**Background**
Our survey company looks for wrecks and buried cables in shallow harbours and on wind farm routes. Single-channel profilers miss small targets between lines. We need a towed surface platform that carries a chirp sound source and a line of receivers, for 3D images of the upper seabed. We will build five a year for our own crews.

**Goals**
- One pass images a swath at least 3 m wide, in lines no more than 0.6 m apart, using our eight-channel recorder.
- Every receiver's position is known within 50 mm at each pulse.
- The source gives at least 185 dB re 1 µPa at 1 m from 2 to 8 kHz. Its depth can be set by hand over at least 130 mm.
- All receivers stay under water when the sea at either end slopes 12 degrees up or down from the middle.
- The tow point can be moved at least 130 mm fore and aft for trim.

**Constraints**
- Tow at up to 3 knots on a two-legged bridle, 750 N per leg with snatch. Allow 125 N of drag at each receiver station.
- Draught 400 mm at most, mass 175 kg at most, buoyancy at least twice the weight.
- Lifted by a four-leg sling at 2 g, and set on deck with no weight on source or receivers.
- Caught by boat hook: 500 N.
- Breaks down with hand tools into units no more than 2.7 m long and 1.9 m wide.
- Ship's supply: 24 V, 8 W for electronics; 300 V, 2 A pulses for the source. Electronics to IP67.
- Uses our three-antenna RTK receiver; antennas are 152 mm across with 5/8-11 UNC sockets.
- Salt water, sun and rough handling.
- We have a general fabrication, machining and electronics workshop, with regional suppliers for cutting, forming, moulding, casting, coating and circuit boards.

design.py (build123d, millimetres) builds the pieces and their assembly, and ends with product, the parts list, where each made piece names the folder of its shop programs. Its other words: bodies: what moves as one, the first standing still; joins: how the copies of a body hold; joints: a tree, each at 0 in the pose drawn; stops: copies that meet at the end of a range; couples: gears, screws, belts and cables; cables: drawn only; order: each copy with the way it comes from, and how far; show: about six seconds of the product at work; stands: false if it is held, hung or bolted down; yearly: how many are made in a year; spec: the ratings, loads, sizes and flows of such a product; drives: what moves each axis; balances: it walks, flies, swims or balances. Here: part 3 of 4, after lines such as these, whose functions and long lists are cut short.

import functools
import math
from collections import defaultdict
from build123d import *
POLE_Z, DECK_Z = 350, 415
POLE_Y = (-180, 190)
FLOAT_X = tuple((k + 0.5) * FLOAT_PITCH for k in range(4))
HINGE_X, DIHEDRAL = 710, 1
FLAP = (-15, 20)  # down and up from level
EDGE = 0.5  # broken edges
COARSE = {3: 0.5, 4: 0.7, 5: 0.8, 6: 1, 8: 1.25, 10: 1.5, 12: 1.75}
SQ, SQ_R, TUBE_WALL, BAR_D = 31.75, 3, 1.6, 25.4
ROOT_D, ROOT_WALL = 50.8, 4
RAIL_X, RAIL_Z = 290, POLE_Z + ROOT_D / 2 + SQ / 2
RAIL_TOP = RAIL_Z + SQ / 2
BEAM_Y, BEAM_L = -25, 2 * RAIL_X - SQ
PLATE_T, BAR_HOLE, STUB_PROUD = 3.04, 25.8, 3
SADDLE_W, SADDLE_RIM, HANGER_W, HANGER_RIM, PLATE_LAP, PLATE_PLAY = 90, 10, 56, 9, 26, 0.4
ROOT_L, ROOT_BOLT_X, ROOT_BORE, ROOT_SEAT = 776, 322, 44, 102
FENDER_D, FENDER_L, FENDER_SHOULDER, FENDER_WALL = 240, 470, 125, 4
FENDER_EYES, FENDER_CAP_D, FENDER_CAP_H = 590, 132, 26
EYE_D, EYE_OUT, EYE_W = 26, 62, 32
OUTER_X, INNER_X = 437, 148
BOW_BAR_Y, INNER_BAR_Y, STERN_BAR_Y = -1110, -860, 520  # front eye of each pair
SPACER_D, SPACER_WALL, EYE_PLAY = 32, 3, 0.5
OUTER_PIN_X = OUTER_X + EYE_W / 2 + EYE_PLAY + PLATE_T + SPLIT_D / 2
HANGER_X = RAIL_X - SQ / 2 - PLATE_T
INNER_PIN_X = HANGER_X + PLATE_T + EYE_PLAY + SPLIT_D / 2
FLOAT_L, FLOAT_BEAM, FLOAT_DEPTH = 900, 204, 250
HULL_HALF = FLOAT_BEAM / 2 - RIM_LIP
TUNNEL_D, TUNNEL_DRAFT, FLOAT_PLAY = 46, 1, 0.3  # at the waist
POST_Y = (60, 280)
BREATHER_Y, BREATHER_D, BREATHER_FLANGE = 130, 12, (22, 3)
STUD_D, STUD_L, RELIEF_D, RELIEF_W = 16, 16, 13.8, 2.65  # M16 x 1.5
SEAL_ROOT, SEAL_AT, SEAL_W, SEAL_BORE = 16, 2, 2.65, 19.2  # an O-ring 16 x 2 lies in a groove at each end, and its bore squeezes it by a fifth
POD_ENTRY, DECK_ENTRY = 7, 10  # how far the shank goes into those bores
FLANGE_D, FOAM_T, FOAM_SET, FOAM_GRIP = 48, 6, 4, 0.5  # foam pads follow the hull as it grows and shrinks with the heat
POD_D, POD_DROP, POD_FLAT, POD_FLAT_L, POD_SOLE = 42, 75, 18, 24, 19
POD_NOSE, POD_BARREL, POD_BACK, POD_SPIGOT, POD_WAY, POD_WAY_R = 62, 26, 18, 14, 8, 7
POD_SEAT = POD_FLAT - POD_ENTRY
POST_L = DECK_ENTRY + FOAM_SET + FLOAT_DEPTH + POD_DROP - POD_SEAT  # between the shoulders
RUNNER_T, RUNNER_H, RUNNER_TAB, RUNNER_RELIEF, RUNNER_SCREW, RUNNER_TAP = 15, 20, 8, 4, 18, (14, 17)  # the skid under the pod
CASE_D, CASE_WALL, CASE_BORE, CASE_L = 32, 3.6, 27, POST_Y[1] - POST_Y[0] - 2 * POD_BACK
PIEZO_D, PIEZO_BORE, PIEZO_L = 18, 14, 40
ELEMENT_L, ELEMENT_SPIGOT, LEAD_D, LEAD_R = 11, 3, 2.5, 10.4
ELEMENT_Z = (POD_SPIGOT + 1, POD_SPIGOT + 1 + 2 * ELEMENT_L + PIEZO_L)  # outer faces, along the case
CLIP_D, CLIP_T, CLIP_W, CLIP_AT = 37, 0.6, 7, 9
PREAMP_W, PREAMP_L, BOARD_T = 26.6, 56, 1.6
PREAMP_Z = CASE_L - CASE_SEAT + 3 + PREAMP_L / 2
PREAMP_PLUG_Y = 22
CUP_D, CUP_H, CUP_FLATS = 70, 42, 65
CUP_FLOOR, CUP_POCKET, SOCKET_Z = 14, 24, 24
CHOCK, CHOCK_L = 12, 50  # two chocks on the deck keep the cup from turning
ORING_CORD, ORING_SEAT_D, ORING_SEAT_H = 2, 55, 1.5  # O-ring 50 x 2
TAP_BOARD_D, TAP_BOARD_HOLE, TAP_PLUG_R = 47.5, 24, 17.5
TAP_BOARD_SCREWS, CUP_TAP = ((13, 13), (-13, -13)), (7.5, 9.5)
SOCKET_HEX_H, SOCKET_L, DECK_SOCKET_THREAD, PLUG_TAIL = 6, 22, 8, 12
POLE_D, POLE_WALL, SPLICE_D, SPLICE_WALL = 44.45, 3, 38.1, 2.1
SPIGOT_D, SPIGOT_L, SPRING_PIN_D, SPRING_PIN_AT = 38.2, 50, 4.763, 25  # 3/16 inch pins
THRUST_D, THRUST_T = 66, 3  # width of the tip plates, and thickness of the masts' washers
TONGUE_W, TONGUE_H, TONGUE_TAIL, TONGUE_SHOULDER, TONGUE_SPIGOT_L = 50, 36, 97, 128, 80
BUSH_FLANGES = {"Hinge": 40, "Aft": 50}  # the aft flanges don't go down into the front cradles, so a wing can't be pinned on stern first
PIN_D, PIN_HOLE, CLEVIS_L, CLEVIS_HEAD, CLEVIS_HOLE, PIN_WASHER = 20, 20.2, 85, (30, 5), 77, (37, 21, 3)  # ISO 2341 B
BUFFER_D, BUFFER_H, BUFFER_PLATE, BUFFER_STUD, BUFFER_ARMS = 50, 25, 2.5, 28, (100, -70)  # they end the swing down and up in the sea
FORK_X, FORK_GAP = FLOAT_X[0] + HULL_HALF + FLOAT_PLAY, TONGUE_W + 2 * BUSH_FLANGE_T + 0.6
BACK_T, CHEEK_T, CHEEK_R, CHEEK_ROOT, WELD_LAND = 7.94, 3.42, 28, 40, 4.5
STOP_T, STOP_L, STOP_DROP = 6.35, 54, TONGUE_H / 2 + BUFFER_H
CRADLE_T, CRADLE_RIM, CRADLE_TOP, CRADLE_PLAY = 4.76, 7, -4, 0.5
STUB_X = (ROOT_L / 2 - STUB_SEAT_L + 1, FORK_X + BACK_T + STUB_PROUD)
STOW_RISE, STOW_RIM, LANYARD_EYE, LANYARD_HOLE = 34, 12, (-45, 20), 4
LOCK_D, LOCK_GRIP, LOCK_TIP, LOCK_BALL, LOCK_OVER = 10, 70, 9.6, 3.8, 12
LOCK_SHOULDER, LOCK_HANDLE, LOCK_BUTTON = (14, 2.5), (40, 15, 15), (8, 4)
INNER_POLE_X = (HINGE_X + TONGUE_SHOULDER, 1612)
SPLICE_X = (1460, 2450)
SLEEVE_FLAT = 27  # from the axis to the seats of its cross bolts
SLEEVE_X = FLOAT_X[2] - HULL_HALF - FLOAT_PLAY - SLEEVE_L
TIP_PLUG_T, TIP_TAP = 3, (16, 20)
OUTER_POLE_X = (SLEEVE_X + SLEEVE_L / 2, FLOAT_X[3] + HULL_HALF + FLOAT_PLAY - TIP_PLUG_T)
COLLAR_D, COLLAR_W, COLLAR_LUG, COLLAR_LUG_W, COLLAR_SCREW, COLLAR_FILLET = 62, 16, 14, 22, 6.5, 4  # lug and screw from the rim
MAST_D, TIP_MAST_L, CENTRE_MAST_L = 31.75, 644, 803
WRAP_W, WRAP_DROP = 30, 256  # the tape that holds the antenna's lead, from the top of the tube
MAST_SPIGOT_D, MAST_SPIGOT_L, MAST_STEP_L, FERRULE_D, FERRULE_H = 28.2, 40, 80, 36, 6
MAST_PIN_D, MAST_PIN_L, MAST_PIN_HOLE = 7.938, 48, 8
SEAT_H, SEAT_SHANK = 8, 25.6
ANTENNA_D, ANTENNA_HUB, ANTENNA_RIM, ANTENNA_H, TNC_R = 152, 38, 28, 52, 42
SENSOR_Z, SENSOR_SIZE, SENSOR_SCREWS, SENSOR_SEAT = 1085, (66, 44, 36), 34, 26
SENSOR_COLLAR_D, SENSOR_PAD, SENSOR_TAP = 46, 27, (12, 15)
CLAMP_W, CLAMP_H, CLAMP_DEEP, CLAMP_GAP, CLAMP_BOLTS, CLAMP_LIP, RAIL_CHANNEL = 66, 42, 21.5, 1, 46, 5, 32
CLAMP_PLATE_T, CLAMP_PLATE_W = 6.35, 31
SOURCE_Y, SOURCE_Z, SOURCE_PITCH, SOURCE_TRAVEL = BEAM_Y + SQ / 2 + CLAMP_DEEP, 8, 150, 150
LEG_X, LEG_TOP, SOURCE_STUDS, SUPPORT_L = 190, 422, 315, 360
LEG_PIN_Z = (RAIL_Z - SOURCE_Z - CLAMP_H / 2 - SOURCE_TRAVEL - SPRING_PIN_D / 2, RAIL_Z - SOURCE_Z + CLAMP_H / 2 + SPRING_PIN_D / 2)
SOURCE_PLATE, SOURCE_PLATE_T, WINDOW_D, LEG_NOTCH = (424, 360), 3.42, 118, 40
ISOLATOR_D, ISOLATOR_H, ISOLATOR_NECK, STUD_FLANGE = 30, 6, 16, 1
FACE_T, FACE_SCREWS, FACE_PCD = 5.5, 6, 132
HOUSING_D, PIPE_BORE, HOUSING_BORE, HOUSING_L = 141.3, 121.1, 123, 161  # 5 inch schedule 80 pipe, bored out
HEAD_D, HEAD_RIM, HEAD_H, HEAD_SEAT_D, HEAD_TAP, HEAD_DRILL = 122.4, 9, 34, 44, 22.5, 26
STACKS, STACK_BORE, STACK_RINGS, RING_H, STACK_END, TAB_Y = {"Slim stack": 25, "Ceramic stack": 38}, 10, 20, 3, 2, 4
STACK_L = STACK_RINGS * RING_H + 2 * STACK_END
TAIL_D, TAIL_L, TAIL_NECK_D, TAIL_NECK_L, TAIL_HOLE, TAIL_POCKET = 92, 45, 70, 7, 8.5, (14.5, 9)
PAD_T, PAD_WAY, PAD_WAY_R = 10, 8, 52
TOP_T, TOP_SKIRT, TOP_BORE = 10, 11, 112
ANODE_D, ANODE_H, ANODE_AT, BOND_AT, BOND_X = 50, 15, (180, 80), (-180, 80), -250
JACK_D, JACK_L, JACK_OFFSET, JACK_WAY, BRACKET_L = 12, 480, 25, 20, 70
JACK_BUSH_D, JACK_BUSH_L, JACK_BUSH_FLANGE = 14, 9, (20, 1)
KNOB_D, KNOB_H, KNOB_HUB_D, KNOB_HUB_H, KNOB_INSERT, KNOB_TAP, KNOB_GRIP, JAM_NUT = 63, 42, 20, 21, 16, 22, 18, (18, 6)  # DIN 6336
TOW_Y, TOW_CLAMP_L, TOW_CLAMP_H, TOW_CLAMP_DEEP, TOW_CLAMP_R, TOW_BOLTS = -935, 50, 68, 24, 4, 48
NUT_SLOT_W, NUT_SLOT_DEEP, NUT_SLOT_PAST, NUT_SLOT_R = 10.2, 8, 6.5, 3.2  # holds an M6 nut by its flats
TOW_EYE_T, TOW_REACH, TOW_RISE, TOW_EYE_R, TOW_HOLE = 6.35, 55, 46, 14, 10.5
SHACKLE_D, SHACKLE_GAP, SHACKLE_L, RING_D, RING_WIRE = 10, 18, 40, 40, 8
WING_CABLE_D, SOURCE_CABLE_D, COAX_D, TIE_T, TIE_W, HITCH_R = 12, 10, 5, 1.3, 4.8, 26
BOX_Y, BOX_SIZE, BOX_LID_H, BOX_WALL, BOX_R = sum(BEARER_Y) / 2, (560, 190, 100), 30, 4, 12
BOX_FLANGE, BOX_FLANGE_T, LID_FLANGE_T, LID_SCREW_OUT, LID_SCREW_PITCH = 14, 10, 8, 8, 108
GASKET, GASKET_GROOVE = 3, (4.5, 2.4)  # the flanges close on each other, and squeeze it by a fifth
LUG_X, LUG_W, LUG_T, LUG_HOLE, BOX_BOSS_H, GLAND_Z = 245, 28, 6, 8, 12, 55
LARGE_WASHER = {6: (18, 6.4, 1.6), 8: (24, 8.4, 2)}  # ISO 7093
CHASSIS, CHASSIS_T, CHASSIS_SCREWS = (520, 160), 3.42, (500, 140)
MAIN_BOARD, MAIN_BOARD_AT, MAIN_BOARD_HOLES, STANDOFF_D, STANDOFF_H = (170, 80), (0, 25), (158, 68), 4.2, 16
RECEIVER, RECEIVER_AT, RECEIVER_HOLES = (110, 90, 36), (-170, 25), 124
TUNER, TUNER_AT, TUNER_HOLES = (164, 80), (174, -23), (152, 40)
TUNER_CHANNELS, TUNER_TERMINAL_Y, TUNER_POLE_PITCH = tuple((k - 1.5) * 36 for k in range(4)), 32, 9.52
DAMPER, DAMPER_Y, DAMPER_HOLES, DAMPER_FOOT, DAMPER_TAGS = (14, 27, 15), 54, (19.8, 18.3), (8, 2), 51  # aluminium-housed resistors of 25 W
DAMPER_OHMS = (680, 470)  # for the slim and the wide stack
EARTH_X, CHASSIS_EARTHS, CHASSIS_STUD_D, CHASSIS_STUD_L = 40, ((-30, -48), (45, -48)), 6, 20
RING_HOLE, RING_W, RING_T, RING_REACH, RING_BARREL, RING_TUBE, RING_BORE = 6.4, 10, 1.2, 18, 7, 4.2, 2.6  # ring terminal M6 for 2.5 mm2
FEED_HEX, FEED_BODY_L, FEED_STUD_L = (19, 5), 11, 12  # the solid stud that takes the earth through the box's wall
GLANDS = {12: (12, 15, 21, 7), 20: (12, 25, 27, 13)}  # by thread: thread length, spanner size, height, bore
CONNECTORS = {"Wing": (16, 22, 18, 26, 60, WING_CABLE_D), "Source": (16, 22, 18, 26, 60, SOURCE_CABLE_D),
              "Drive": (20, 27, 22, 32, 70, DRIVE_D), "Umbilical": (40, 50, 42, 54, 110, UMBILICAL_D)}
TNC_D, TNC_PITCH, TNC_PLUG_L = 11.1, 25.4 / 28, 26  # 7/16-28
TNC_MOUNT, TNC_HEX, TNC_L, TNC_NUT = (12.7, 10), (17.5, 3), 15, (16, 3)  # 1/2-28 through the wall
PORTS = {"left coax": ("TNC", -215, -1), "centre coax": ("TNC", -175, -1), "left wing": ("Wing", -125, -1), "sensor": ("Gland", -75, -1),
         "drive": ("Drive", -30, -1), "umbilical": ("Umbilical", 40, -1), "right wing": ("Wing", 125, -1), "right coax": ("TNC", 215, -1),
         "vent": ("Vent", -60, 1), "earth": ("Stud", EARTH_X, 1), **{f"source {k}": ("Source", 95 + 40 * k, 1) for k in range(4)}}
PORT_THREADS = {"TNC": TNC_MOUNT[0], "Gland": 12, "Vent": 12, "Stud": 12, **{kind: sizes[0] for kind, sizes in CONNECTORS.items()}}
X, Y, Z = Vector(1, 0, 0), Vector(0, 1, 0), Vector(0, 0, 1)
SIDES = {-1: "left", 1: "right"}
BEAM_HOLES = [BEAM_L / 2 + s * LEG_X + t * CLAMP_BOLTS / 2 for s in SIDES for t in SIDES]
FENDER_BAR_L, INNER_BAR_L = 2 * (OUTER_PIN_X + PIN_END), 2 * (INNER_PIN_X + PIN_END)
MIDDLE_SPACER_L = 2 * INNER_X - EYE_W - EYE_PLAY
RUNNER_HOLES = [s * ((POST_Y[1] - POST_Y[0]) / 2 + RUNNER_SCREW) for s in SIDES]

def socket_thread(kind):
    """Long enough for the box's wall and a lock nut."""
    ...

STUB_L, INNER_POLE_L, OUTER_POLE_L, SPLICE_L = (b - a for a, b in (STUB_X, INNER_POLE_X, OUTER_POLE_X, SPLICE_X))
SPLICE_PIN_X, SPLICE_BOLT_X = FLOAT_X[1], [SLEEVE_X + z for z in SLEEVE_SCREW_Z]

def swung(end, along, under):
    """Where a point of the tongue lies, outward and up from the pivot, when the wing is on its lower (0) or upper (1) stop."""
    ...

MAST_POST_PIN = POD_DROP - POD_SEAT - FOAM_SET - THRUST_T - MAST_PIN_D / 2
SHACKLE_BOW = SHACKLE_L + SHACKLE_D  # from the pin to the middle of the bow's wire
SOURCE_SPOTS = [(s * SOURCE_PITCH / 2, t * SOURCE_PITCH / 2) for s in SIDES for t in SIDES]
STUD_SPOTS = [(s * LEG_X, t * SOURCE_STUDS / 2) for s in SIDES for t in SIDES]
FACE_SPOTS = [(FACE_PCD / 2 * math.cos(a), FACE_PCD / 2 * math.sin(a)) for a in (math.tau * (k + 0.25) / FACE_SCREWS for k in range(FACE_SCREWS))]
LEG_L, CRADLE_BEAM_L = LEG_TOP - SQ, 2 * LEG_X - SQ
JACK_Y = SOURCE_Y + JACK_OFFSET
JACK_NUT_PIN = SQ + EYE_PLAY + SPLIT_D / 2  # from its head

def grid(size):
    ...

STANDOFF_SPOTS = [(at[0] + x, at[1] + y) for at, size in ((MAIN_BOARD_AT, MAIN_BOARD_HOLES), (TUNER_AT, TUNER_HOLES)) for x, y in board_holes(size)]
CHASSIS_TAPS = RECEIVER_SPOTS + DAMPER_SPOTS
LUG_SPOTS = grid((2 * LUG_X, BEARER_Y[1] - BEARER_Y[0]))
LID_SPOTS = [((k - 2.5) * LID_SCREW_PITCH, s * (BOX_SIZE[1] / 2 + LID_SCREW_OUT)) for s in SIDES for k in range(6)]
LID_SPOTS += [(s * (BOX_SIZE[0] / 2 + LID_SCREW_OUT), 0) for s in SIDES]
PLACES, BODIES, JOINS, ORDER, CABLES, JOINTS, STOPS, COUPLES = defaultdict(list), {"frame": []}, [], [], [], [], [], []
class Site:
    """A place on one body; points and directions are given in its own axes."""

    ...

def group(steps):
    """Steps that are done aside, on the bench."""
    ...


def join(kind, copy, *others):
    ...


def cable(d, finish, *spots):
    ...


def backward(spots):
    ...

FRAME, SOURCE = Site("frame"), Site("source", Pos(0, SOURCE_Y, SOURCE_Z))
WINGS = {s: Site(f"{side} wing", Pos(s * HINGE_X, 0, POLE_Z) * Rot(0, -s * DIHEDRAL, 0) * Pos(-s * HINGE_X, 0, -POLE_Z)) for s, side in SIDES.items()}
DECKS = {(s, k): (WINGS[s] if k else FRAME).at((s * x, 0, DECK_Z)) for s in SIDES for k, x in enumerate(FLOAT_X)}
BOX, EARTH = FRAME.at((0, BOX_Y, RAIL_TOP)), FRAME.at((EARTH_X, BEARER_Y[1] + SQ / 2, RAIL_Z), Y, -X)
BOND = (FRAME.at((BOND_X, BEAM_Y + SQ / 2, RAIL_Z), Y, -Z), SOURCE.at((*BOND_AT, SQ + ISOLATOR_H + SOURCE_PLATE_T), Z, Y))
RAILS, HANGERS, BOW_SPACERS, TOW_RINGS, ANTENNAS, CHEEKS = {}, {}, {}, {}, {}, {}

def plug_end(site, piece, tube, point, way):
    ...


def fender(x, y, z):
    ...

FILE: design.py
def hang_inner_fenders():
    f, eyes = FRAME, (INNER_BAR_Y, INNER_BAR_Y + FENDER_EYES)
    for s in SIDES:
        ORDER.append(f.put(fender(s * INNER_X, INNER_BAR_Y, POLE_Z), -Z, FENDER_D))
    for y in eyes:
        sleeves = [f.add("Inner spacer", (s * HANGER_X, y, POLE_Z), X * -s) for s in SIDES] + [f.add("Middle spacer", (-MIDDLE_SPACER_L / 2, y, POLE_Z), X)]
        bar = f.add("Inner bar", (-INNER_BAR_L / 2, y, POLE_Z), X, Z)
        pins = [f.add("Bar split pin", (s * INNER_PIN_X, y - BAR_D / 2, POLE_Z), -Y, Z) for s in SIDES]
        ORDER.extend([f.put(sleeves, -Z, 150), f.put(bar, X, INNER_BAR_L + 20), f.put(pins, -Y, 50)])
        for s in SIDES:
            plug_end(f, "Bar plug", bar, (s * INNER_BAR_L / 2, y, POLE_Z), X * s)


def hang_outer_fenders():
    f = FRAME
    for s in SIDES:
        for front in (BOW_BAR_Y, STERN_BAR_Y):
            eyes = (front, front + FENDER_EYES)
            sleeves = [f.add("Outer spacer", (s * (RAIL_X + SQ / 2), y, RAIL_Z), X * s) for y in eyes]
            BOW_SPACERS.setdefault(s, sleeves[0])
            washers = [f.add("Eye washer", (s * (OUTER_X + EYE_W / 2 + EYE_PLAY), y, RAIL_Z), X * s) for y in eyes]
            pins = [f.add("Bar split pin", (s * OUTER_PIN_X, y, RAIL_Z + BAR_D / 2), Z, Y) for y in eyes]
            ORDER.extend([f.put(sleeves, X * s, 170), f.put(fender(s * OUTER_X, front, RAIL_Z), X * s, 70), f.put(washers, X * s), f.put(pins, Z, 50)])


def fit_tow_point(s):
    """Two screws at 5 kN each hold the clamp with 3 kN, four times the rated pull. They are turned from inboard; their nuts are held beside the fender."""
    side = SIDES[s]
    site = Site(f"{side} tow clamp").at((s * RAIL_X, TOW_Y, RAIL_Z))
    halves = [site.add("Rail clamp", X * (t * TOW_CLAMP_DEEP), X * -t, Z) for t in (s, -s)]
    eye = site.add("Tow eye", X * (-s * (TOW_CLAMP_DEEP + TOW_EYE_T / 2) + TOW_EYE_T / 2), -X, -Y)
    screws = [site.add("Tow clamp screw", (-s * (TOW_CLAMP_DEEP + TOW_EYE_T), 0, t * TOW_BOLTS / 2), X * -s) for t in SIDES]
    nuts = [site.add("Nut M6", (s * (TOW_CLAMP_DEEP - NUT_SLOT_DEEP), 0, t * TOW_BOLTS / 2), X * s, Z) for t in SIDES]
    pivot = site.point((-s * (TOW_CLAMP_DEEP + TOW_EYE_T / 2), -TOW_REACH, TOW_RISE))
    link = Site(f"{side} shackle").at(pivot, X * -s, -Y)
    shackle, pin = link.add("Shackle"), link.add("Shackle pin")
    eye_z, leg_z = SHACKLE_GAP / 2 + SHACKLE_D + 9, (SHACKLE_GAP + SHACKLE_D) / 2
    cable(1, "stainless steel", link.spot((0, 0, eye_z), Y), link.spot((8, 7, eye_z - 3), X), link.spot((16, 6, leg_z), -Z),  # a wire locks the pin to the bow
          link.spot((17, 0, leg_z - 6), -Y), link.spot((16, -6, leg_z), Z), link.spot((8, -7, eye_z - 3), -X), link.spot((0, -1, eye_z), Y))
    crown = link.point((SHACKLE_BOW - (SHACKLE_D + RING_WIRE) / 2 - 0.3, 0, 0))
    TOW_RINGS[s] = Site(f"{side} bridle ring").at(crown)
    ring = TOW_RINGS[s].add("Bridle ring", Y * (-(RING_D + RING_WIRE) / 2), X)
    ORDER.extend([site.put(halves[0], X * s), site.put(nuts, X * s, 20), site.put(halves[1], X * -s), site.put(eye, X * -s), site.put(screws, X * -s, 60)])
    bow = group([link.put(shackle), {**link.put(ring), "along": shackle}])
    ORDER.extend([link.put(bow, X, 40), link.put(pin, Z, 45)])
    aft = INNER_BAR_Y - HANGER_W / 2 - TOW_CLAMP_L / 2 - TOW_Y
    forward = BOW_BAR_Y + SPACER_D / 2 + TOW_CLAMP_L / 2 - TOW_Y
    JOINTS.extend([
        {"name": f"{side} tow trim", "type": "slide", "on": "frame", "moves": site.body, "at": site.point((0, 0, 0)), "axis": list(-Y),
         "range": [-aft, -forward], "holds_by": [halves[0], RAILS[s]]},
        {"name": f"{side} tow pitch", "type": "hinge", "on": site.body, "moves": link.body, "at": pivot, "axis": list(-X),
         "slack": True, "holds_by": "load"},
        {"name": f"{side} tow yaw", "type": "hinge", "on": link.body, "moves": TOW_RINGS[s].body, "at": crown, "axis": list(Z),
         "slack": True, "holds_by": "load"}])
    return [(f"{side} tow trim", -aft, halves[1]), (f"{side} tow trim", -forward, halves[0])]


PLATE_Z = SQ + ISOLATOR_H
HOUSING_Z = PLATE_Z + SOURCE_PLATE_T
EARTH_GREEN = "#5a9a28 rubber"


def build_transducer(x, y):
    """The stress bolt, class 12.9, is drawn to 15 kN: with its thread torque, 55% of its proof stress.
    The housing stands hard on the plate, and its screws have no part in the sealing."""
    site = SOURCE.at((x, y, HOUSING_Z))
    head_z, kind = FACE_T, list(STACKS)[x * y > 0]
    tail_z = head_z + HEAD_H + STACK_L
    face, head, seal = site.add("Acoustic face"), site.add("Head mass", Z * head_z), site.add("Head O-ring", Z * (head_z + HEAD_RIM / 2))
    stack, tail = site.add(kind, Z * (head_z + HEAD_H)), site.add("Tail mass", Z * tail_z)
    bolt, pad = site.add("Stress bolt", Z * (tail_z + TAIL_L - TAIL_POCKET[1])), site.add("Tail pad", Z * (tail_z + TAIL_L - TAIL_NECK_L))
    housing, cap = site.add("Transducer housing"), site.add("Transducer cap", Z * HOUSING_L)
    gland = site.add("Gland M20", Z * (HOUSING_L + TOP_T))
    join("glue", face, head, housing)
    join("glue", cap, housing)
    for s, under, finish in ((1, STACK_END + RING_H, "red rubber"), (-1, STACK_END + 2 * RING_H, "black rubber"), (0, 1.2, EARTH_GREEN)):
        cable(2, finish, site.spot((0, 2 * s, HOUSING_L + 4), -Z), site.spot((12, 2 * s, HOUSING_L - 6), X), site.spot((PAD_WAY_R, 2 * s, HOUSING_L - 14), -Z),
              site.spot((PAD_WAY_R, 2 * s, tail_z + 2), -Z), site.spot((TAIL_D / 2 - 4, s * TAB_Y, tail_z - 8), -X),
              site.spot((STACKS[kind] / 2 + 2.5, s * TAB_Y, tail_z - under), -X))
    core = group([site.put(head), site.put(seal, -Z, 15), site.put(stack, Z), site.put(tail, Z), site.put(bolt, Z, 130), site.put(pad, Z)])
    unit = group([site.put(housing), site.put(core, -Z, HOUSING_L), site.put(cap, Z), site.in_place(face, "poured"), site.put(gland, Z)])
    screws = [site.add("Face screw", (u, v, -SOURCE_PLATE_T), -Z) for u, v in FACE_SPOTS]
    return [site.put(unit, Z), site.put(screws, -Z)]


def earth_lugs(site, z, turns=(0,)):
    """The steps that put ring terminals and their nut on a stud."""
    lugs = [site.add("Earth lug", Z * (z + k * RING_T), Z, X.rotate(Axis.Z, turn)) for k, turn in enumerate(turns)]
    return [site.put(copy, Z) for copy in (*lugs, site.add("Nut M6", Z * (z + len(turns) * RING_T)))]


def sealed_lug(site, z):
    """The steps that put a sealed terminal and its nut on a stud in the wet; the joint is then coated with polyurethane sealant."""
    lug = [site.add("Sealed lug", Z * z), site.add("Lug sleeve", (RING_REACH - RING_BARREL, 0, z + RING_TUBE / 2), X)]
    return [site.put(lug, Z), site.put(site.add("Nut M6", Z * (z + RING_T)), Z)]


def fit_jack(bracket):
    """The screw hangs in its bracket between two self-locking nuts; it holds the source at any height."""
    f, site = FRAME, Site("jack").at((0, JACK_Y, RAIL_Z))
    face, top = SQ / 2 + JACK_BUSH_FLANGE[1], SOURCE_Z + JACK_L - RAIL_Z
    bushes = [f.add("Jack bush", (0, JACK_Y, RAIL_Z + s * SQ / 2), Z * s) for s in SIDES]
    join("press", bracket, *bushes)
    screw, under, over = site.add("Jack screw", Z * top), site.add("Nut M12", Z * -(face + EDGE), -Z), site.add("Nut M12", Z * face)
    knob = [site.add(piece, Z * (top - KNOB_GRIP)) for piece in ("Jack knob", "Knob insert")]
    ORDER.extend([*[f.put(bush, Z * s, 15) for s, bush in zip(SIDES, bushes)], site.put(group([site.put(screw), site.put(under, Z, top + face + 20)]), -Z, top + face + 5),
                  site.put(over, Z, top), site.put(site.add("Jam nut", Z * (top - KNOB_GRIP - JAM_NUT[1])), Z), site.put(knob, Z)])
    JOINTS.append({"name": "source jack", "type": "hinge", "on": "frame", "moves": site.body, "at": site.point((0, 0, 0)), "axis": list(-Z),
                   "range": [0, 360 * SOURCE_TRAVEL / COARSE[JACK_D]]})
    return screw


def fit_source(screw):
    f, site, top = FRAME, SOURCE, HOUSING_Z
    plate, studs = site.add("Source plate", Z * PLATE_Z), [BOND[1].add("Earth stud"), site.add("Source stud", (*ANODE_AT, top))]
    join("weld", plate, *studs)
    steps = [site.put(plate), site.put(studs, Z), *sealed_lug(BOND[1], STUD_FLANGE),
             *[site.put(site.add(piece, (*ANODE_AT, top + z)), Z) for piece, z in (("Anode", 0), ("Nut M8", ANODE_H))]]
    for x, y in SOURCE_SPOTS:
        steps += build_transducer(x, y)
    beam = site.add("Cradle beam", (-CRADLE_BEAM_L / 2, 0, SQ / 2), X, Y)
    welds, legs = [site.put(beam)], []
    for s in SIDES:
        bar, leg = site.add("Support bar", (s * LEG_X, -SUPPORT_L / 2, SQ / 2), Y), site.add("Source leg", (s * LEG_X, 0, SQ))
        studs = [site.add("Source stud", (x, y, SQ)) for x, y in STUD_SPOTS if x * s > 0]
        join("weld", bar, beam, leg, *studs)
        welds += [site.put(bar, X * s), site.put([leg, *studs], Z)]
        legs.append(leg)
    nut = site.add("Jack nut", (0, SQ / 2, SQ / 2), Y)
    cradle = group([*welds, site.put(nut, Y, 50), site.put(site.add("Bar split pin", (BAR_D / 2, SQ / 2 - JACK_NUT_PIN, SQ / 2), X, Z), X, 50),
                    site.put([site.add("Isolator", (x, y, PLATE_Z), -Z) for x, y in STUD_SPOTS], Z, 35)])
    steps.append(site.put(cradle, -Z, LEG_TOP))
    for piece, z in (("Isolator", top), ("Isolator washer", top + ISOLATOR_H), ("Nut M8", top + ISOLATOR_H + LARGE_WASHER[8][2])):
        steps.append(site.put([site.add(piece, (x, y, z)) for x, y in STUD_SPOTS], Z))
    source = group(steps)
    front, rear = ([f.add("Tube clamp", (s * LEG_X, SOURCE_Y + t * CLAMP_DEEP, RAIL_Z), Y * -t) for s in SIDES] for t in SIDES)
    bolt_x = [z - BEAM_L / 2 for z in BEAM_HOLES]
    plates = [f.add("Clamp plate", (s * LEG_X, SOURCE_Y + CLAMP_DEEP, RAIL_Z), Y) for s in SIDES]
    bolts = [f.add("Leg clamp bolt", (x, SOURCE_Y + CLAMP_DEEP + CLAMP_PLATE_T, RAIL_Z), Y) for x in bolt_x]
    nuts = [f.add("Nut M6", (x, BEAM_Y - SQ / 2, RAIL_Z), -Y) for x in bolt_x]
    pins = [[site.add("Spring pin", (s * LEG_X, 0, z), Y, Z) for s in SIDES] for z in LEG_PIN_Z]  # across the clamps' split, so each lands on both halves
    ORDER.extend([*sealed_lug(BOND[0], STUD_FLANGE), f.put(front, Y), f.put(source, -Z, LEG_TOP), f.put(rear, Y), f.put(plates, Y), f.put(bolts, Y, 95), f.put(nuts, -Y, 20)])
    for s, leg, *pair in zip(SIDES, legs, *pins):
        join("press", leg, *pair)
        ORDER.append(site.put(pair, Y, 45))
        plug_end(site, "Leg plug", leg, (s * LEG_X, 0, LEG_TOP), Z)
    JOINTS.append({"name": "source depth", "type": "slide", "on": "frame", "moves": "source", "at": [LEG_X, SOURCE_Y, RAIL_Z], "axis": list(Z),
                   "range": [0, SOURCE_TRAVEL], "holds_by": [rear[1], legs[1]]})
    COUPLES.append({"follows": "source depth", "drive": "source jack", "ratio": COARSE[JACK_D] / 360, "between": [nut, screw]})
    STOPS.extend({"joint": "source depth", "at": at, "between": [pair[1], rear[1]]} for at, pair in zip((SOURCE_TRAVEL, 0), pins))


CHASSIS_TOP = BOX_BOSS_H + CHASSIS_T
MAIN_BOARD_Z = BOX_BOSS_H + STANDOFF_H
CHASSIS_LUGS = ((60, 180), (315, 45, 135, 225))  # where the leads leave the studs: to the frame and the drive socket, and to the four source sockets


def port_site(name):
    """On the outside of the box's wall, looking out."""
    _, x, side = PORTS[name]
    return BOX.at((x, side * BOX_SIZE[1] / 2, GLAND_Z), Y * side)


BUSHING_ENDS = (port_site("earth").at(Z * -FEED_BODY_L, -Z, -X), port_site("earth").at(Z * FEED_HEX[1], Z, -X))  # inside and outside

def fit_box():
    b, lid_z = BOX, BOX_SIZE[2]
    chassis = b.add("Chassis", Z * BOX_BOSS_H)
    standoffs = [b.add("Standoff", (x, y, BOX_BOSS_H)) for x, y in STANDOFF_SPOTS]
    studs = [b.add("Chassis stud", (x, y, BOX_BOSS_H)) for x, y in CHASSIS_EARTHS]
    lugs = [step for (x, y), turns in zip(CHASSIS_EARTHS, CHASSIS_LUGS) for step in earth_lugs(b.at((x, y, 0)), CHASSIS_TOP, turns)]
    join("press", chassis, *standoffs, *studs)
    boards = [b.add(piece, (*at, MAIN_BOARD_Z)) for piece, at in (("Distribution board", MAIN_BOARD_AT), ("Tuning board", TUNER_AT))]
    resistors = [b.add(f"Resistor {DAMPER_OHMS[x * y > 0]}", (TUNER_AT[0] + channel, DAMPER_Y, CHASSIS_TOP))
                 for channel, (x, y) in zip(TUNER_CHANNELS, SOURCE_SPOTS)]
    tray = group([b.put(chassis), b.put([*standoffs, *studs], -Z, 25), *lugs, b.put(boards, Z),
                  b.put([b.add("Pan screw M3", (x, y, MAIN_BOARD_Z + BOARD_T)) for x, y in STANDOFF_SPOTS], Z),
                  b.put([b.add("RTK receiver", (*RECEIVER_AT, CHASSIS_TOP)), *resistors], Z, 45),
                  b.put([b.add("Pan screw M3", (x, y, CHASSIS_TOP + DAMPER_FOOT[1])) for x, y in CHASSIS_TAPS], Z, 45)])
    steps = [b.put(b.add("Box base")), b.put(tray, Z, BOX_SIZE[2]), b.put([b.add("Chassis screw", (x, y, CHASSIS_TOP)) for x, y in grid(CHASSIS_SCREWS)], Z)]
    plugs = []
    for name, (kind, _, side) in PORTS.items():
        port, nut = port_site(name), "TNC nut" if kind == "TNC" else f"Gland nut M{PORT_THREADS[kind]}"
        steps += [port.put(port.add({"Gland": "Gland M12", "Vent": "Box vent", "Stud": "Earth bushing"}.get(kind, f"{kind} socket")), Z),
                  port.put(port.add(nut, Z * -BOX_WALL, -Z), -Z, 14 + FEED_STUD_L * (kind == "Stud"))]
        if kind == "TNC" or kind in CONNECTORS:
            plugs.append(b.moved(port.add("Cable plug" if kind == "Wing" else f"{kind} plug", Z * TNC_L * (kind == "TNC")), Y * 150 * side, Z * 300))
    steps += [*earth_lugs(BUSHING_ENDS[0], 0), *sealed_lug(BUSHING_ENDS[1], 0),
              b.put(b.add("Box gasket", Z * (lid_z - (GASKET + GASKET_GROOVE[1]) / 2)), Z), b.put(b.add("Box lid", Z * lid_z), Z),
              b.put([b.add("Lid screw", (x, y, lid_z + LID_FLANGE_T)) for x, y in LID_SPOTS], Z, 40)]
    box = group(steps)
    washers = [b.add("Large washer M6", (x, y, LUG_T)) for x, y in LUG_SPOTS]
    bolts = [b.add("Box bolt", (x, y, LUG_T + LARGE_WASHER[6][2])) for x, y in LUG_SPOTS]
    ORDER.extend([b.moved(box, (0, 0, 2), (0, 45, 0), (BOX_SIZE[0] + 80, 0, 0)),
                  *[b.moved(four[k::2], Z * 60, Y * out) for four in (washers, bolts) for k, out in enumerate((-120, 250))],
                  b.put([b.add("Nut M6", (x, y, -SQ), -Z) for x, y in LUG_SPOTS], -Z, 20), *sealed_lug(EARTH, STUD_FLANGE), *plugs])


def post_seal(site, z, way):
    """The step that rolls an O-ring into the groove behind the shoulder at z."""
    return site.put(site.add("Post seal", Z * (z - way * (SEAL_AT + SEAL_W / 2))), Z * way, STUD_L + 10)


def build_post(deck, s, y, mast):
    """A post with its keel pad, and the end of the pod, which is screwed on with epoxy."""
    site, keel = deck.at((0, y, -FLOAT_DEPTH - POD_DROP + POD_SEAT)), POD_DROP - POD_SEAT
    post, pad = (site.add("Mast post" if mast else "Post"), site.add("Mast pad" if mast else "Post pad", Z * (keel - (FOAM_T + FOAM_SET) / 2)))
    flange = site.add("Mast washer" if mast else "Post flange", Z * (keel - FOAM_SET), -Z)
    if mast:
        pin = site.add("Mast pin", (0, -MAST_PIN_L / 2, MAST_POST_PIN), Y)
        join("glue", post, pin)
        steps = [site.put(pin, Y, 50), site.put(flange, Z, POST_L + MAST_STEP_L)]
    else:
        join("weld", post, flange)
        steps = [site.put(flange, -Z, POD_DROP + STUD_L)]
    end = site.add("Pod end", Z * -POD_SEAT, Y * s, X * -s)
    return end, group([site.put(post), *steps, site.put(pad, Z, POST_L + MAST_STEP_L), post_seal(site, 0, -1), site.put(end, -Z)])


def build_pod(deck, side, tip):
    """The receiver on its two posts, a sealed unit that is changed as a whole. The ceramic has air inside, and is potted outside under vacuum."""
    pod_z = -FLOAT_DEPTH - POD_DROP
    site, sole = deck.at((0, POST_Y[0] + POD_BACK, pod_z), Y, X), deck.at((-RUNNER_T / 2, sum(POST_Y) / 2, pod_z - POD_SOLE), X, Y)
    plugs = [site.add("Element plug", Z * ELEMENT_Z[0]), site.add("Element plug", Z * ELEMENT_Z[1], -Z, -X)]
    piezo, case, jacket = site.add("Piezo tube", Z * (ELEMENT_Z[0] + ELEMENT_L)), site.add("Receiver case"), site.add("Receiver jacket")
    clips = [site.add("Jacket clip", Z * z, Z, -X) for z in (CLIP_AT, CASE_L - CLIP_AT)]
    board, resin = site.add("Preamplifier", (0, -BOARD_T / 2, PREAMP_Z), Y, -X), site.add("Potting")
    join("glue", piezo, *plugs, resin)
    join("glue", case, *plugs, board, resin)
    join("press", jacket, case)
    join("clamp", jacket, *clips)
    element = group([site.put(piezo), site.put(plugs[0], -Z), site.put(plugs[1], Z)])
    steps = [site.put(case), site.put(element, -Z, ELEMENT_Z[1] + 5), site.in_place(resin, "poured"), site.put(board, Z, PREAMP_L + 30),
             site.put(jacket, Z, CASE_L + 5), site.put(clips[0], -Z), site.put(clips[1], Z)]
    for s, y in zip(SIDES, POST_Y):
        end, post = build_post(deck, s, y, mast=tip and s < 0)
        join("glue", case, end)
        steps.append(deck.put(post, Y * s))
    steps += [sole.put(sole.add("Pod skid"), -Y), sole.put([sole.add("Skid screw", (x, -RUNNER_TAB, RUNNER_T / 2), -Y) for x in RUNNER_HOLES], -Y)]
    inner_z = ELEMENT_Z[1] - ELEMENT_L - ELEMENT_SPIGOT
    for start, way, finish in ((PIEZO_BORE / 2 - 0.5, 0, "red rubber"), (PIEZO_D / 2 + 0.5, LEAD_R, "black rubber")):
        cable(1, finish, site.spot((0, start, inner_z - 12), Z), site.spot((0, way, inner_z), Z), site.spot((0, way, ELEMENT_Z[1] + 2), Z),
              site.spot((0.6 if way else -0.6, 8, PREAMP_Z - PREAMP_L / 2), Z), site.spot((0.6 if way else -0.6, 4, PREAMP_Z - PREAMP_PLUG_Y + 1), -Y))
    top = FOAM_SET + DECK_ENTRY + STUD_L
    for x in (-1.3, 1.3):  # a twisted pair for the supply, and one for the signal
        cable(2.5, "grey rubber", site.spot((x, 4, PREAMP_Z + PREAMP_PLUG_Y), Z), site.spot((x, POD_WAY_R, CASE_L - POD_SPIGOT + 2), Z),
              deck.spot((x, POST_Y[1] - 7, pod_z - POD_WAY_R - 1), Y), deck.spot((x, POST_Y[1] + 1, pod_z - 2), Z), deck.spot((x, POST_Y[1], top - 1), Z),
              deck.spot((x, POST_Y[1] + side * TAP_PLUG_R / 2, top + 6), Y * side), deck.spot((x, POST_Y[1] + side * TAP_PLUG_R, FOAM_SET + CUP_FLOOR + 5), -Z))
    return group(steps)


def build_float(s, k):
    deck, tip = DECKS[s, k], k == len(FLOAT_X) - 1
    hull, breather = deck.add("Hull"), deck.add("Breather", Y * BREATHER_Y)
    trunks = [deck.add(piece, (0, y, -FLOAT_DEPTH)) for piece, y in zip(("Mast trunk" if tip else "Front trunk", "Aft trunk"), POST_Y)]
    chocks = [deck.add("Deck chock", (t * ((CUP_FLATS + CHOCK) / 2 + FLOAT_PLAY), POST_Y[1] - CHOCK_L / 2, CHOCK / 2), Y) for t in SIDES]
    join("weld", hull, *trunks, *chocks, breather)  # hot-air welds; the trunks' fill their grooves and are leak-tested; the breather is spun in
    pads = [deck.add(piece, (0, y, (FOAM_SET - FOAM_T) / 2)) for piece, y in zip(("Mast pad" if tip else "Post pad", "Post pad"), POST_Y)]
    front, site = (deck.at((0, y, FOAM_SET)) for y in POST_Y)
    steps = [deck.put(hull), deck.put(trunks, Z, FLOAT_DEPTH + 5), deck.put([breather, *chocks], Z),
             deck.put(build_pod(deck, s, tip), -Z, FLOAT_DEPTH + MAST_STEP_L + 20), deck.put(pads, Z, MAST_STEP_L + 20),
             *[post_seal(post, DECK_ENTRY, 1) for post in (front, site)[tip:]],
             deck.put(site.add("Junction cup"), Z), deck.put(site.add("Post nut", Z * DECK_ENTRY), Z, 40),
             deck.put(site.add("Tap board", Z * CUP_FLOOR, Z, X * s), Z, 40),
             deck.put([site.add("Tap board screw", (x, y, CUP_FLOOR + BOARD_T)) for x, y in TAP_BOARD_SCREWS], Z, 40)]
    for t in SIDES:
        port = site.at((t * CUP_FLATS / 2, 0, SOCKET_Z), X * t)
        if tip and t == s:
            steps.append(port.put(port.add("Blanking plug"), Z))
            continue
        steps += [port.put(port.add("Deck socket"), Z), port.put(port.add("Cable plug"), Z)]
        cable(4, "grey rubber", port.spot((0, 0, -2), -Z), site.spot((t * TAP_PLUG_R, 0, CUP_FLOOR + 5), X * -t - Z))
    lid = group([site.put(site.add("Junction lid", Z * CUP_H)), site.put(site.add("Lid O-ring", Z * (CUP_H - ORING_SEAT_H / 2)), -Z, 15)])
    return group([*steps, site.put(lid, Z), front.put(front.add("Mast washer" if tip else "Post cap"), Z, MAST_STEP_L + 20)])


def fit_mast(site, tube, length, lead_side, ring=None):
    """A tube on its spigot, locked by a cross bolt; the antenna's socket looks down, on lead_side."""
    pole, top = site.add(tube), site.add("Antenna stud", Z * length)
    join("glue", pole, top)
    steps = [site.put(pole)]
    if ring:
        join("clamp", ring, pole)
        steps.append(site.put(ring, Z, WRAP_DROP))
    ORDER.extend([site.put(group([*steps, site.put(top, Z, 50)]), Z, MAST_STEP_L + 10),
                  site.put(site.add("Mast bolt", (0, -MAST_D / 2, MAST_STEP_L / 2), -Y), -Y, 45), site.put(site.add("Nut M6", (0, MAST_D / 2, MAST_STEP_L / 2), Y), Y, 15)])
    head, middle = site.at(Z * (length + FERRULE_H), Z, lead_side), site.at(Z * (length - WRAP_DROP), Z, lead_side)
    wrap = middle.add("Mast band")
    join("tie", wrap, pole)
    ORDER.extend([head.put([head.add("Antenna base"), head.add("Radome")], Z), head.put(head.add("TNC plug", (TNC_R, 0, 2), -Z), -Z), site.in_place(wrap, "wound")])
    return [head.spot((TNC_R, 0, -16), -Z), head.spot((TNC_R, 0, -28), -Z), middle.spot((MAST_D - 2, 0, 100), -Z),
            *[middle.spot(((MAST_D + COAX_D) / 2, 0, -s * WRAP_W / 2), -Z) for s in SIDES]]


def fit_centre_mast():
    site = FRAME.at((0, BEAM_Y, SENSOR_Z))
    ring = site.add("Sensor collar", Z * (-COLLAR_W / 2))
    ANTENNAS[0] = fit_mast(FRAME.at((0, BEAM_Y, RAIL_TOP + SEAT_H)), "Centre mast", CENTRE_MAST_L, Y, ring)
    ORDER.extend([site.put(site.add("Clamp screw", (-SENSOR_COLLAR_D / 2 - COLLAR_SCREW, COLLAR_LUG_W / 2, 0), Y), Y),
                  site.put(site.add("Inertial sensor", X * SENSOR_PAD, X, Y), X),
                  site.put([site.add("Sensor screw", (SENSOR_PAD + SENSOR_SEAT, t * SENSOR_SCREWS / 2, 0), X) for t in SIDES], X, 40)])


def pinned(site, pole, plug, z):
    """A spigot bonded into a pole, with a spring pin across both."""
    pin = site.add("Spring pin", Z * z, Y, Z)
    join("glue", pole, plug)
    join("press", pin, pole, plug)
    return site.put(pin, Y, 50)


def pole_sites(site, s):
    """Along each pole, outward from the centre line; x points up."""
    return [site.at((0, y, POLE_Z), X * s, Z) for y in POLE_Y]


def weld_fork(site, s, kind):
    """The stub pole with its fork, and the two stop plates; the holes for both pins are made in line after welding."""
    stub, back = site.add("Stub pole", Z * STUB_X[0]), site.add("Fork back", Z * FORK_X)
    steps, stops = [site.put(stub), site.put(back, Z)], []
    for end, arm in enumerate(BUFFER_ARMS):
        (z, x), (dz, dx) = swung(end, arm, STOP_DROP), swung(end, 0, 1)
        stops.append(site.add("Stop plate", (x, 0, HINGE_X + z), (dx, 0, dz), Y))
    join("weld", stub, back)
    for t in SIDES:
        cheek = CHEEKS[s, kind, t] = site.add("Fork cheek", (0, t * (FORK_GAP + CHEEK_T) / 2 - CHEEK_T / 2, HINGE_X), Y, Z)
        seat = site.add(f"{kind} cradle", (0, t * (FORK_GAP - CRADLE_T) / 2 - CRADLE_T / 2, HINGE_X), Y, Z)
        join("weld", cheek, seat, back, *stops)
        steps.append(site.put(group([site.put(cheek), site.put(seat, Y * -t)]), Z))
    return stub, stops, group([*steps, site.put(stops, -X, 40)])


def fit_inner_float(s):
    """Everything that is bolted to the frame here is stainless or plastic. Returns the aft fork's stop plates."""
    steps, bolts = [FRAME.put(build_float(s, 0))], []
    for site, kind in zip(pole_sites(FRAME, s), BUSH_FLANGES):
        stub, stops, fork = weld_fork(site, s, kind)
        ring, screw = collar(site, stub, 0, -1, "Stub collar")
        steps += [site.put(fork, Z, STUB_L + 10), site.put(ring, -Z, STUB_L / 2), screw]
        bolts += [site.put(site.add("Root bolt", (0, ROOT_D / 2, ROOT_BOLT_X), Y), Y, 70),
                  site.put(site.add("Nut M8", (0, -ROOT_D / 2, ROOT_BOLT_X), -Y), -Y, 20)]
    ORDER.extend([FRAME.put(group(steps), X * s, STUB_L), *bolts])
    return stops


def collar(site, pole, k, way, piece="Collar"):
    """A collar against float k, on its inboard (-1) or outboard (1) side, and the step that locks it."""
    z = FLOAT_X[k] + way * (HULL_HALF + FLOAT_PLAY + COLLAR_W / 2)
    ring, screw = site.add(piece, Z * (z - COLLAR_W / 2)), site.add("Clamp screw", (-COLLAR_D / 2 - COLLAR_SCREW, COLLAR_LUG_W / 2, z), Y)
    join("clamp", ring, pole)
    return ring, site.put(screw, Y)


def stow_lock_pin(root, aft, far_cheek):
    """On a wire lanyard that lets it reach both its holes. Locked, the aft pin takes 3.4 kN of the wing's weight, and 6.8 kN in a lift at 2 g."""
    site = root.at(Z * HINGE_X + X * STOW_RISE - aft * (FORK_GAP / 2 + CHEEK_T), -aft, Z)
    up, (x, y) = Y * math.copysign(1, site.way(Y)[2]), LANYARD_EYE
    eye, tail = X * x + up * (y - STOW_RISE), (LOCK_HANDLE[1] - LOCK_HANDLE[0]) / 2
    cable(1.5, "stainless steel", site.spot((tail, 0, LOCK_SHOULDER[1]), Z), site.spot((tail, 0, LOCK_HANDLE[2] + 5), Z), site.spot(X * -28 + up * -22 + Z * 45, -up),
          site.spot(X * -52 + up * -50 + Z * 45, -X), site.spot(eye - X * 12 + Z * 28, up - Z), site.spot(eye + Z * 4, -Z), site.spot(eye - Z * CHEEK_T, -Z))
    pin = site.add("Lock pin")
    join("snap", pin, far_cheek)  # its balls spring out behind the cheek
    return site.put([pin, site.add("Lock handle")], Z, LOCK_GRIP + LOCK_TIP + 5)


def fit_wing(s, stops):
    """Under tow, bushes and buffers keep the aluminium wing from all metal contact with the stainless frame."""
    wing, name = WINGS[s], f"{SIDES[s]} wing flap"
    inner, outer, middle, locks, pins = [wing.put(build_float(s, 1))], [wing.put(build_float(s, 3))], [], [], []
    for site, root, kind in zip(pole_sites(wing, s), pole_sites(FRAME, s), BUSH_FLANGES):
        pole, tongue, splice = site.add("Inner pole", Z * INNER_POLE_X[0]), site.add("Tongue", Z * HINGE_X), site.add("Splice tube", Z * SPLICE_X[0])
        bushes = [site.add(f"{kind} bush", (0, t * TONGUE_W / 2, HINGE_X), Y * t) for t in SIDES]
        buffers = [[site.add(piece, (-TONGUE_H / 2, 0, HINGE_X + arm), -X) for piece in ("Buffer plate", "Buffer")] for arm in BUFFER_ARMS]
        join("glue", tongue, *bushes)
        for plate, rubber in buffers:  # sold bonded
            join("glue", plate, rubber)
        (ring, screw), (far_ring, far_screw) = (collar(site, pole, 1, way) for way in SIDES)
        arm = group([site.put(tongue), site.put(bushes[0], -Y), site.put(bushes[1], Y), *[site.put(buffer, -X, 35) for buffer in buffers],
                     site.put(pole, Z, TONGUE_SPIGOT_L + 10), pinned(site, pole, tongue, INNER_POLE_X[0] + SPRING_PIN_AT),
                     site.put(splice, Z, 200), pinned(site, pole, splice, SPLICE_PIN_X), site.put(ring, Z, SPLICE_L + 100), screw])
        inner += [site.put(arm, -Z, SPLICE_L + 100), site.put(far_ring, Z, SPLICE_L), far_screw]

        pole, cap = site.add("Outer pole", Z * OUTER_POLE_X[0]), site.add("Tip plug", Z * OUTER_POLE_X[1])
        outer.append(site.put(group([site.put(pole), site.put(cap, Z, 60), pinned(site, pole, cap, OUTER_POLE_X[1] - SPRING_PIN_AT)]), Z, OUTER_POLE_L + 10))
        for ring, screw in (collar(site, pole, 3, -1), collar(site, pole, 2, 1)):
            middle += [site.put(ring, -Z, OUTER_POLE_L), screw]
        for t in SIDES:
            half = site.add("Splice sleeve", Z * SLEEVE_X, Z, X * t)
            join("clamp", half, pole)  # both bolts pass through the splice tube
            locks.append(site.put(half, Y * t))
        locks += [site.put([site.add("Splice bolt", (0, s * SLEEVE_FLAT, x), Y * s) for x in SPLICE_BOLT_X], Y * s, 70),
                  site.put([site.add("Nut M6", (0, -s * SLEEVE_FLAT, x), Y * -s) for x in SPLICE_BOLT_X], Y * -s, 15)]

        aft, pivot, cheek = Y * -s, Z * HINGE_X, FORK_GAP / 2 + CHEEK_T
        pins += [root.put(root.add("Clevis pin", pivot - aft * cheek, -aft), -aft, CLEVIS_L + 5), root.put(root.add("Pin washer", pivot + aft * cheek, aft), aft),
                 root.put(root.add("Hinge split pin", pivot + X * PIN_D / 2 + aft * (CLEVIS_HOLE - cheek), X, Z), X, 50),
                 stow_lock_pin(root, aft, CHEEKS[s, kind, -s])]
    end = wing.at((s * (OUTER_POLE_X[1] + TIP_PLUG_T), 0, POLE_Z), X * s, Y)
    outer += [end.put(end.add("Tip plate"), Z), end.put([end.add("Tip bolt", (y, 0, PLATE_T)) for y in POLE_Y], Z)]
    tip = group([*outer, *middle, wing.put(build_float(s, 2), X * -s, 2 * FLOAT_BEAM)])
    whole = group([*inner, wing.put(tip, X * s, 300), *locks])
    ORDER.extend([wing.put(whole, Z, 120), *pins])
    ANTENNAS[s] = fit_mast(DECKS[s, 3].at((0, POST_Y[0], FOAM_SET + THRUST_T)), "Tip mast", TIP_MAST_L, X * -s)
    JOINTS.append({"name": name, "type": "hinge", "on": "frame", "moves": wing.body, "at": [s * HINGE_X, 0, POLE_Z], "axis": [0, -s, 0],
                   "range": [angle - DIHEDRAL for angle in FLAP], "holds_by": "load"})
    STOPS.extend({"joint": name, "at": at, "between": [buffer[1], stop]} for at, buffer, stop in zip(JOINTS[-1]["range"], buffers, stops))


# Rails, and what they feed:
#   drive, 300 V 2 A in pulses of 4% duty, from the ship's fused amplifier: black cable, drive plug, tuning board, and from each of its four
#     coils an orange cable to one ceramic stack (up to 800 V, 0.6 A), and back through a damping resistor on the chassis.
#     The ship's stop button cuts the amplifier and its trigger.
#   earth, the black cable's third core: a stud on the chassis, and from there, by a solid bushing in the wall and sealed terminals, the frame and
#     the source plate; from a second stud, by each orange cable's third core, the head and tail of each transducer.
#   24 V 1 A, from the ship's isolated supply: yellow umbilical, its plug, fuse on the distribution board, RTK receiver (0.2 A) and inertial sensor (0.05 A).
#     One of the umbilical's pairs brings the base station's corrections down to the receiver, and another takes its positions up.
#   12 V 0.1 A, from the distribution board: wing cables, tap boards, eight preamplifiers, whose balanced pairs return by the same cables and the umbilical.
#   5 V 0.15 A, from the RTK receiver: three coaxial leads to the antennas.
def outside(name):
    """A cable's way out of its plug or gland on the box."""
    kind = PORTS[name][0]
    end = CONNECTORS[kind][4] if kind in CONNECTORS else {"TNC": TNC_L + TNC_PLUG_L, "Gland": GLANDS[12][2]}[kind]
    return [port_site(name).spot(Z * z, Z) for z in (-BOX_WALL - 4 if kind == "Gland" else end - 8, end + 4)]


def inside(name, x=0):
    """Where a lead leaves the back of a socket or gland."""
    kind = PORTS[name][0]
    depth = socket_thread(kind) - 2 if kind in CONNECTORS else {"TNC": TNC_MOUNT[1], "Gland": BOX_WALL + 4}[kind]
    return port_site(name).spot((x, 0, -depth), -Z)


# The service loop behind each wing hinge: body, place from the pivot on the aft pole, and heading. It has 120 mm to spare on the lower stop.
SERVICE_LOOP = [("frame", (-35, 150, 90), (0.4, 1, -0.1)), ("wing", (30, 195, 65), (1, 0, -0.4)), ("wing", (120, 90, 30), (0, -1, 0))]


def wire_wing(s):
    side, wing, out = SIDES[s], WINGS[s], X * s
    plug_x, plug_z = CUP_FLATS / 2 + CONNECTORS["Wing"][4], FOAM_SET + SOCKET_Z

    def plug(k, t):
        return [DECKS[s, k].spot((s * t * x, POST_Y[1], plug_z), out) for x in (plug_x - PLUG_TAIL, plug_x + 4)[::t]]

    def over_deck(k):
        return [DECKS[s, k].spot((s * t * (HULL_HALF + 5), POST_Y[1] - CUP_D / 2 - 10, COAX_D), out) for t in SIDES]

    def loop(under):
        return [(wing if body == "wing" else FRAME).spot((s * (HINGE_X + x), POLE_Y[1] + y, POLE_Z + z - under), (s * u, v, w)) for body, (x, y, z), (u, v, w) in SERVICE_LOOP]

    cable(WING_CABLE_D, "yellow rubber", *outside(f"{side} wing"), FRAME.spot((s * 215, 350, 462), (s, -0.5, 0)), *plug(0, -1))
    coax = [*outside(f"{side} coax"), FRAME.spot((s * 290, 370, 455), (s * 0.5, -1, -0.1)), *over_deck(0), *loop(WING_CABLE_D)]
    for k, (pole, d, tie) in enumerate((("Inner pole", POLE_D, "Pole tie"), ("Splice tube", SPLICE_D, "Splice tie"), ("Outer pole", POLE_D, "Pole tie"))):
        stations = [s * (FLOAT_X[k] + x) for x in ((420, 560, 700) if tie == "Splice tie" else (420, 700))]
        ties = [wing.add(tie, (x, POLE_Y[1], POLE_Z), X, Z) for x in stations]
        join("tie", f"{pole}-{len(PLACES[pole]) - (s < 0) * len(POLE_Y)}", *ties)
        ORDER.append(wing.in_place(ties, "tied"))
        cable(WING_CABLE_D, "black rubber" if k else "yellow rubber", *plug(k, 1), *([] if k else loop(0)),
              *[wing.spot((x, POLE_Y[1], POLE_Z + (d + WING_CABLE_D) / 2), out) for x in stations], *plug(k + 1, -1))
        coax += [wing.spot((x, POLE_Y[1] - 8, POLE_Z + math.sqrt(((d + COAX_D) / 2) ** 2 - 8 ** 2)), out) for x in stations]
        coax += over_deck(k + 1) if k < 2 else [DECKS[s, 3].spot((-s * 125, 205, 25), (s, -0.2, 1)),
                                                DECKS[s, 3].spot((-s * 55, 130, 190), (s * 0.25, -0.45, 1))]
    cable(COAX_D, "black rubber", *coax, *backward(ANTENNAS[s]))


# The bundle floats away toward the ship: x, y and heading from -y toward +x
BUNDLE = [(-15, -1720, 5), (90, -2250, 20), (300, -2630, 40), (700, -2865, 75), (1200, -2895, 92), (1900, -2760, 108)]
BUNDLE_Z = POLE_Z - 5
# Between bow and first lashing the cables hang in a bight, so that the bridle takes the tow at every trim: y, z and climb; under water
BIGHT = [(-1300, 285, -85), (-1450, 145, 0), (-1585, 245, 75)]


def tuner_pole(x, k, side):
    """Into the left (-1) or right (1) pole of a terminal on the tuning board's front (-1) or rear (1) edge; the pole between them stays empty."""
    return BOX.spot((TUNER_AT[0] + x + k * TUNER_POLE_PITCH, TUNER_AT[1] + side * (TUNER_TERMINAL_Y + 6), MAIN_BOARD_Z + BOARD_T + 6), Y * -side)


def lug_wire(site, z=0, straight=5):
    """A wire's way out of the ring terminal that lies at z on a stud."""
    return [site.spot((RING_REACH + x, 0, z + RING_TUBE / 2), X) for x in (-1, straight)]
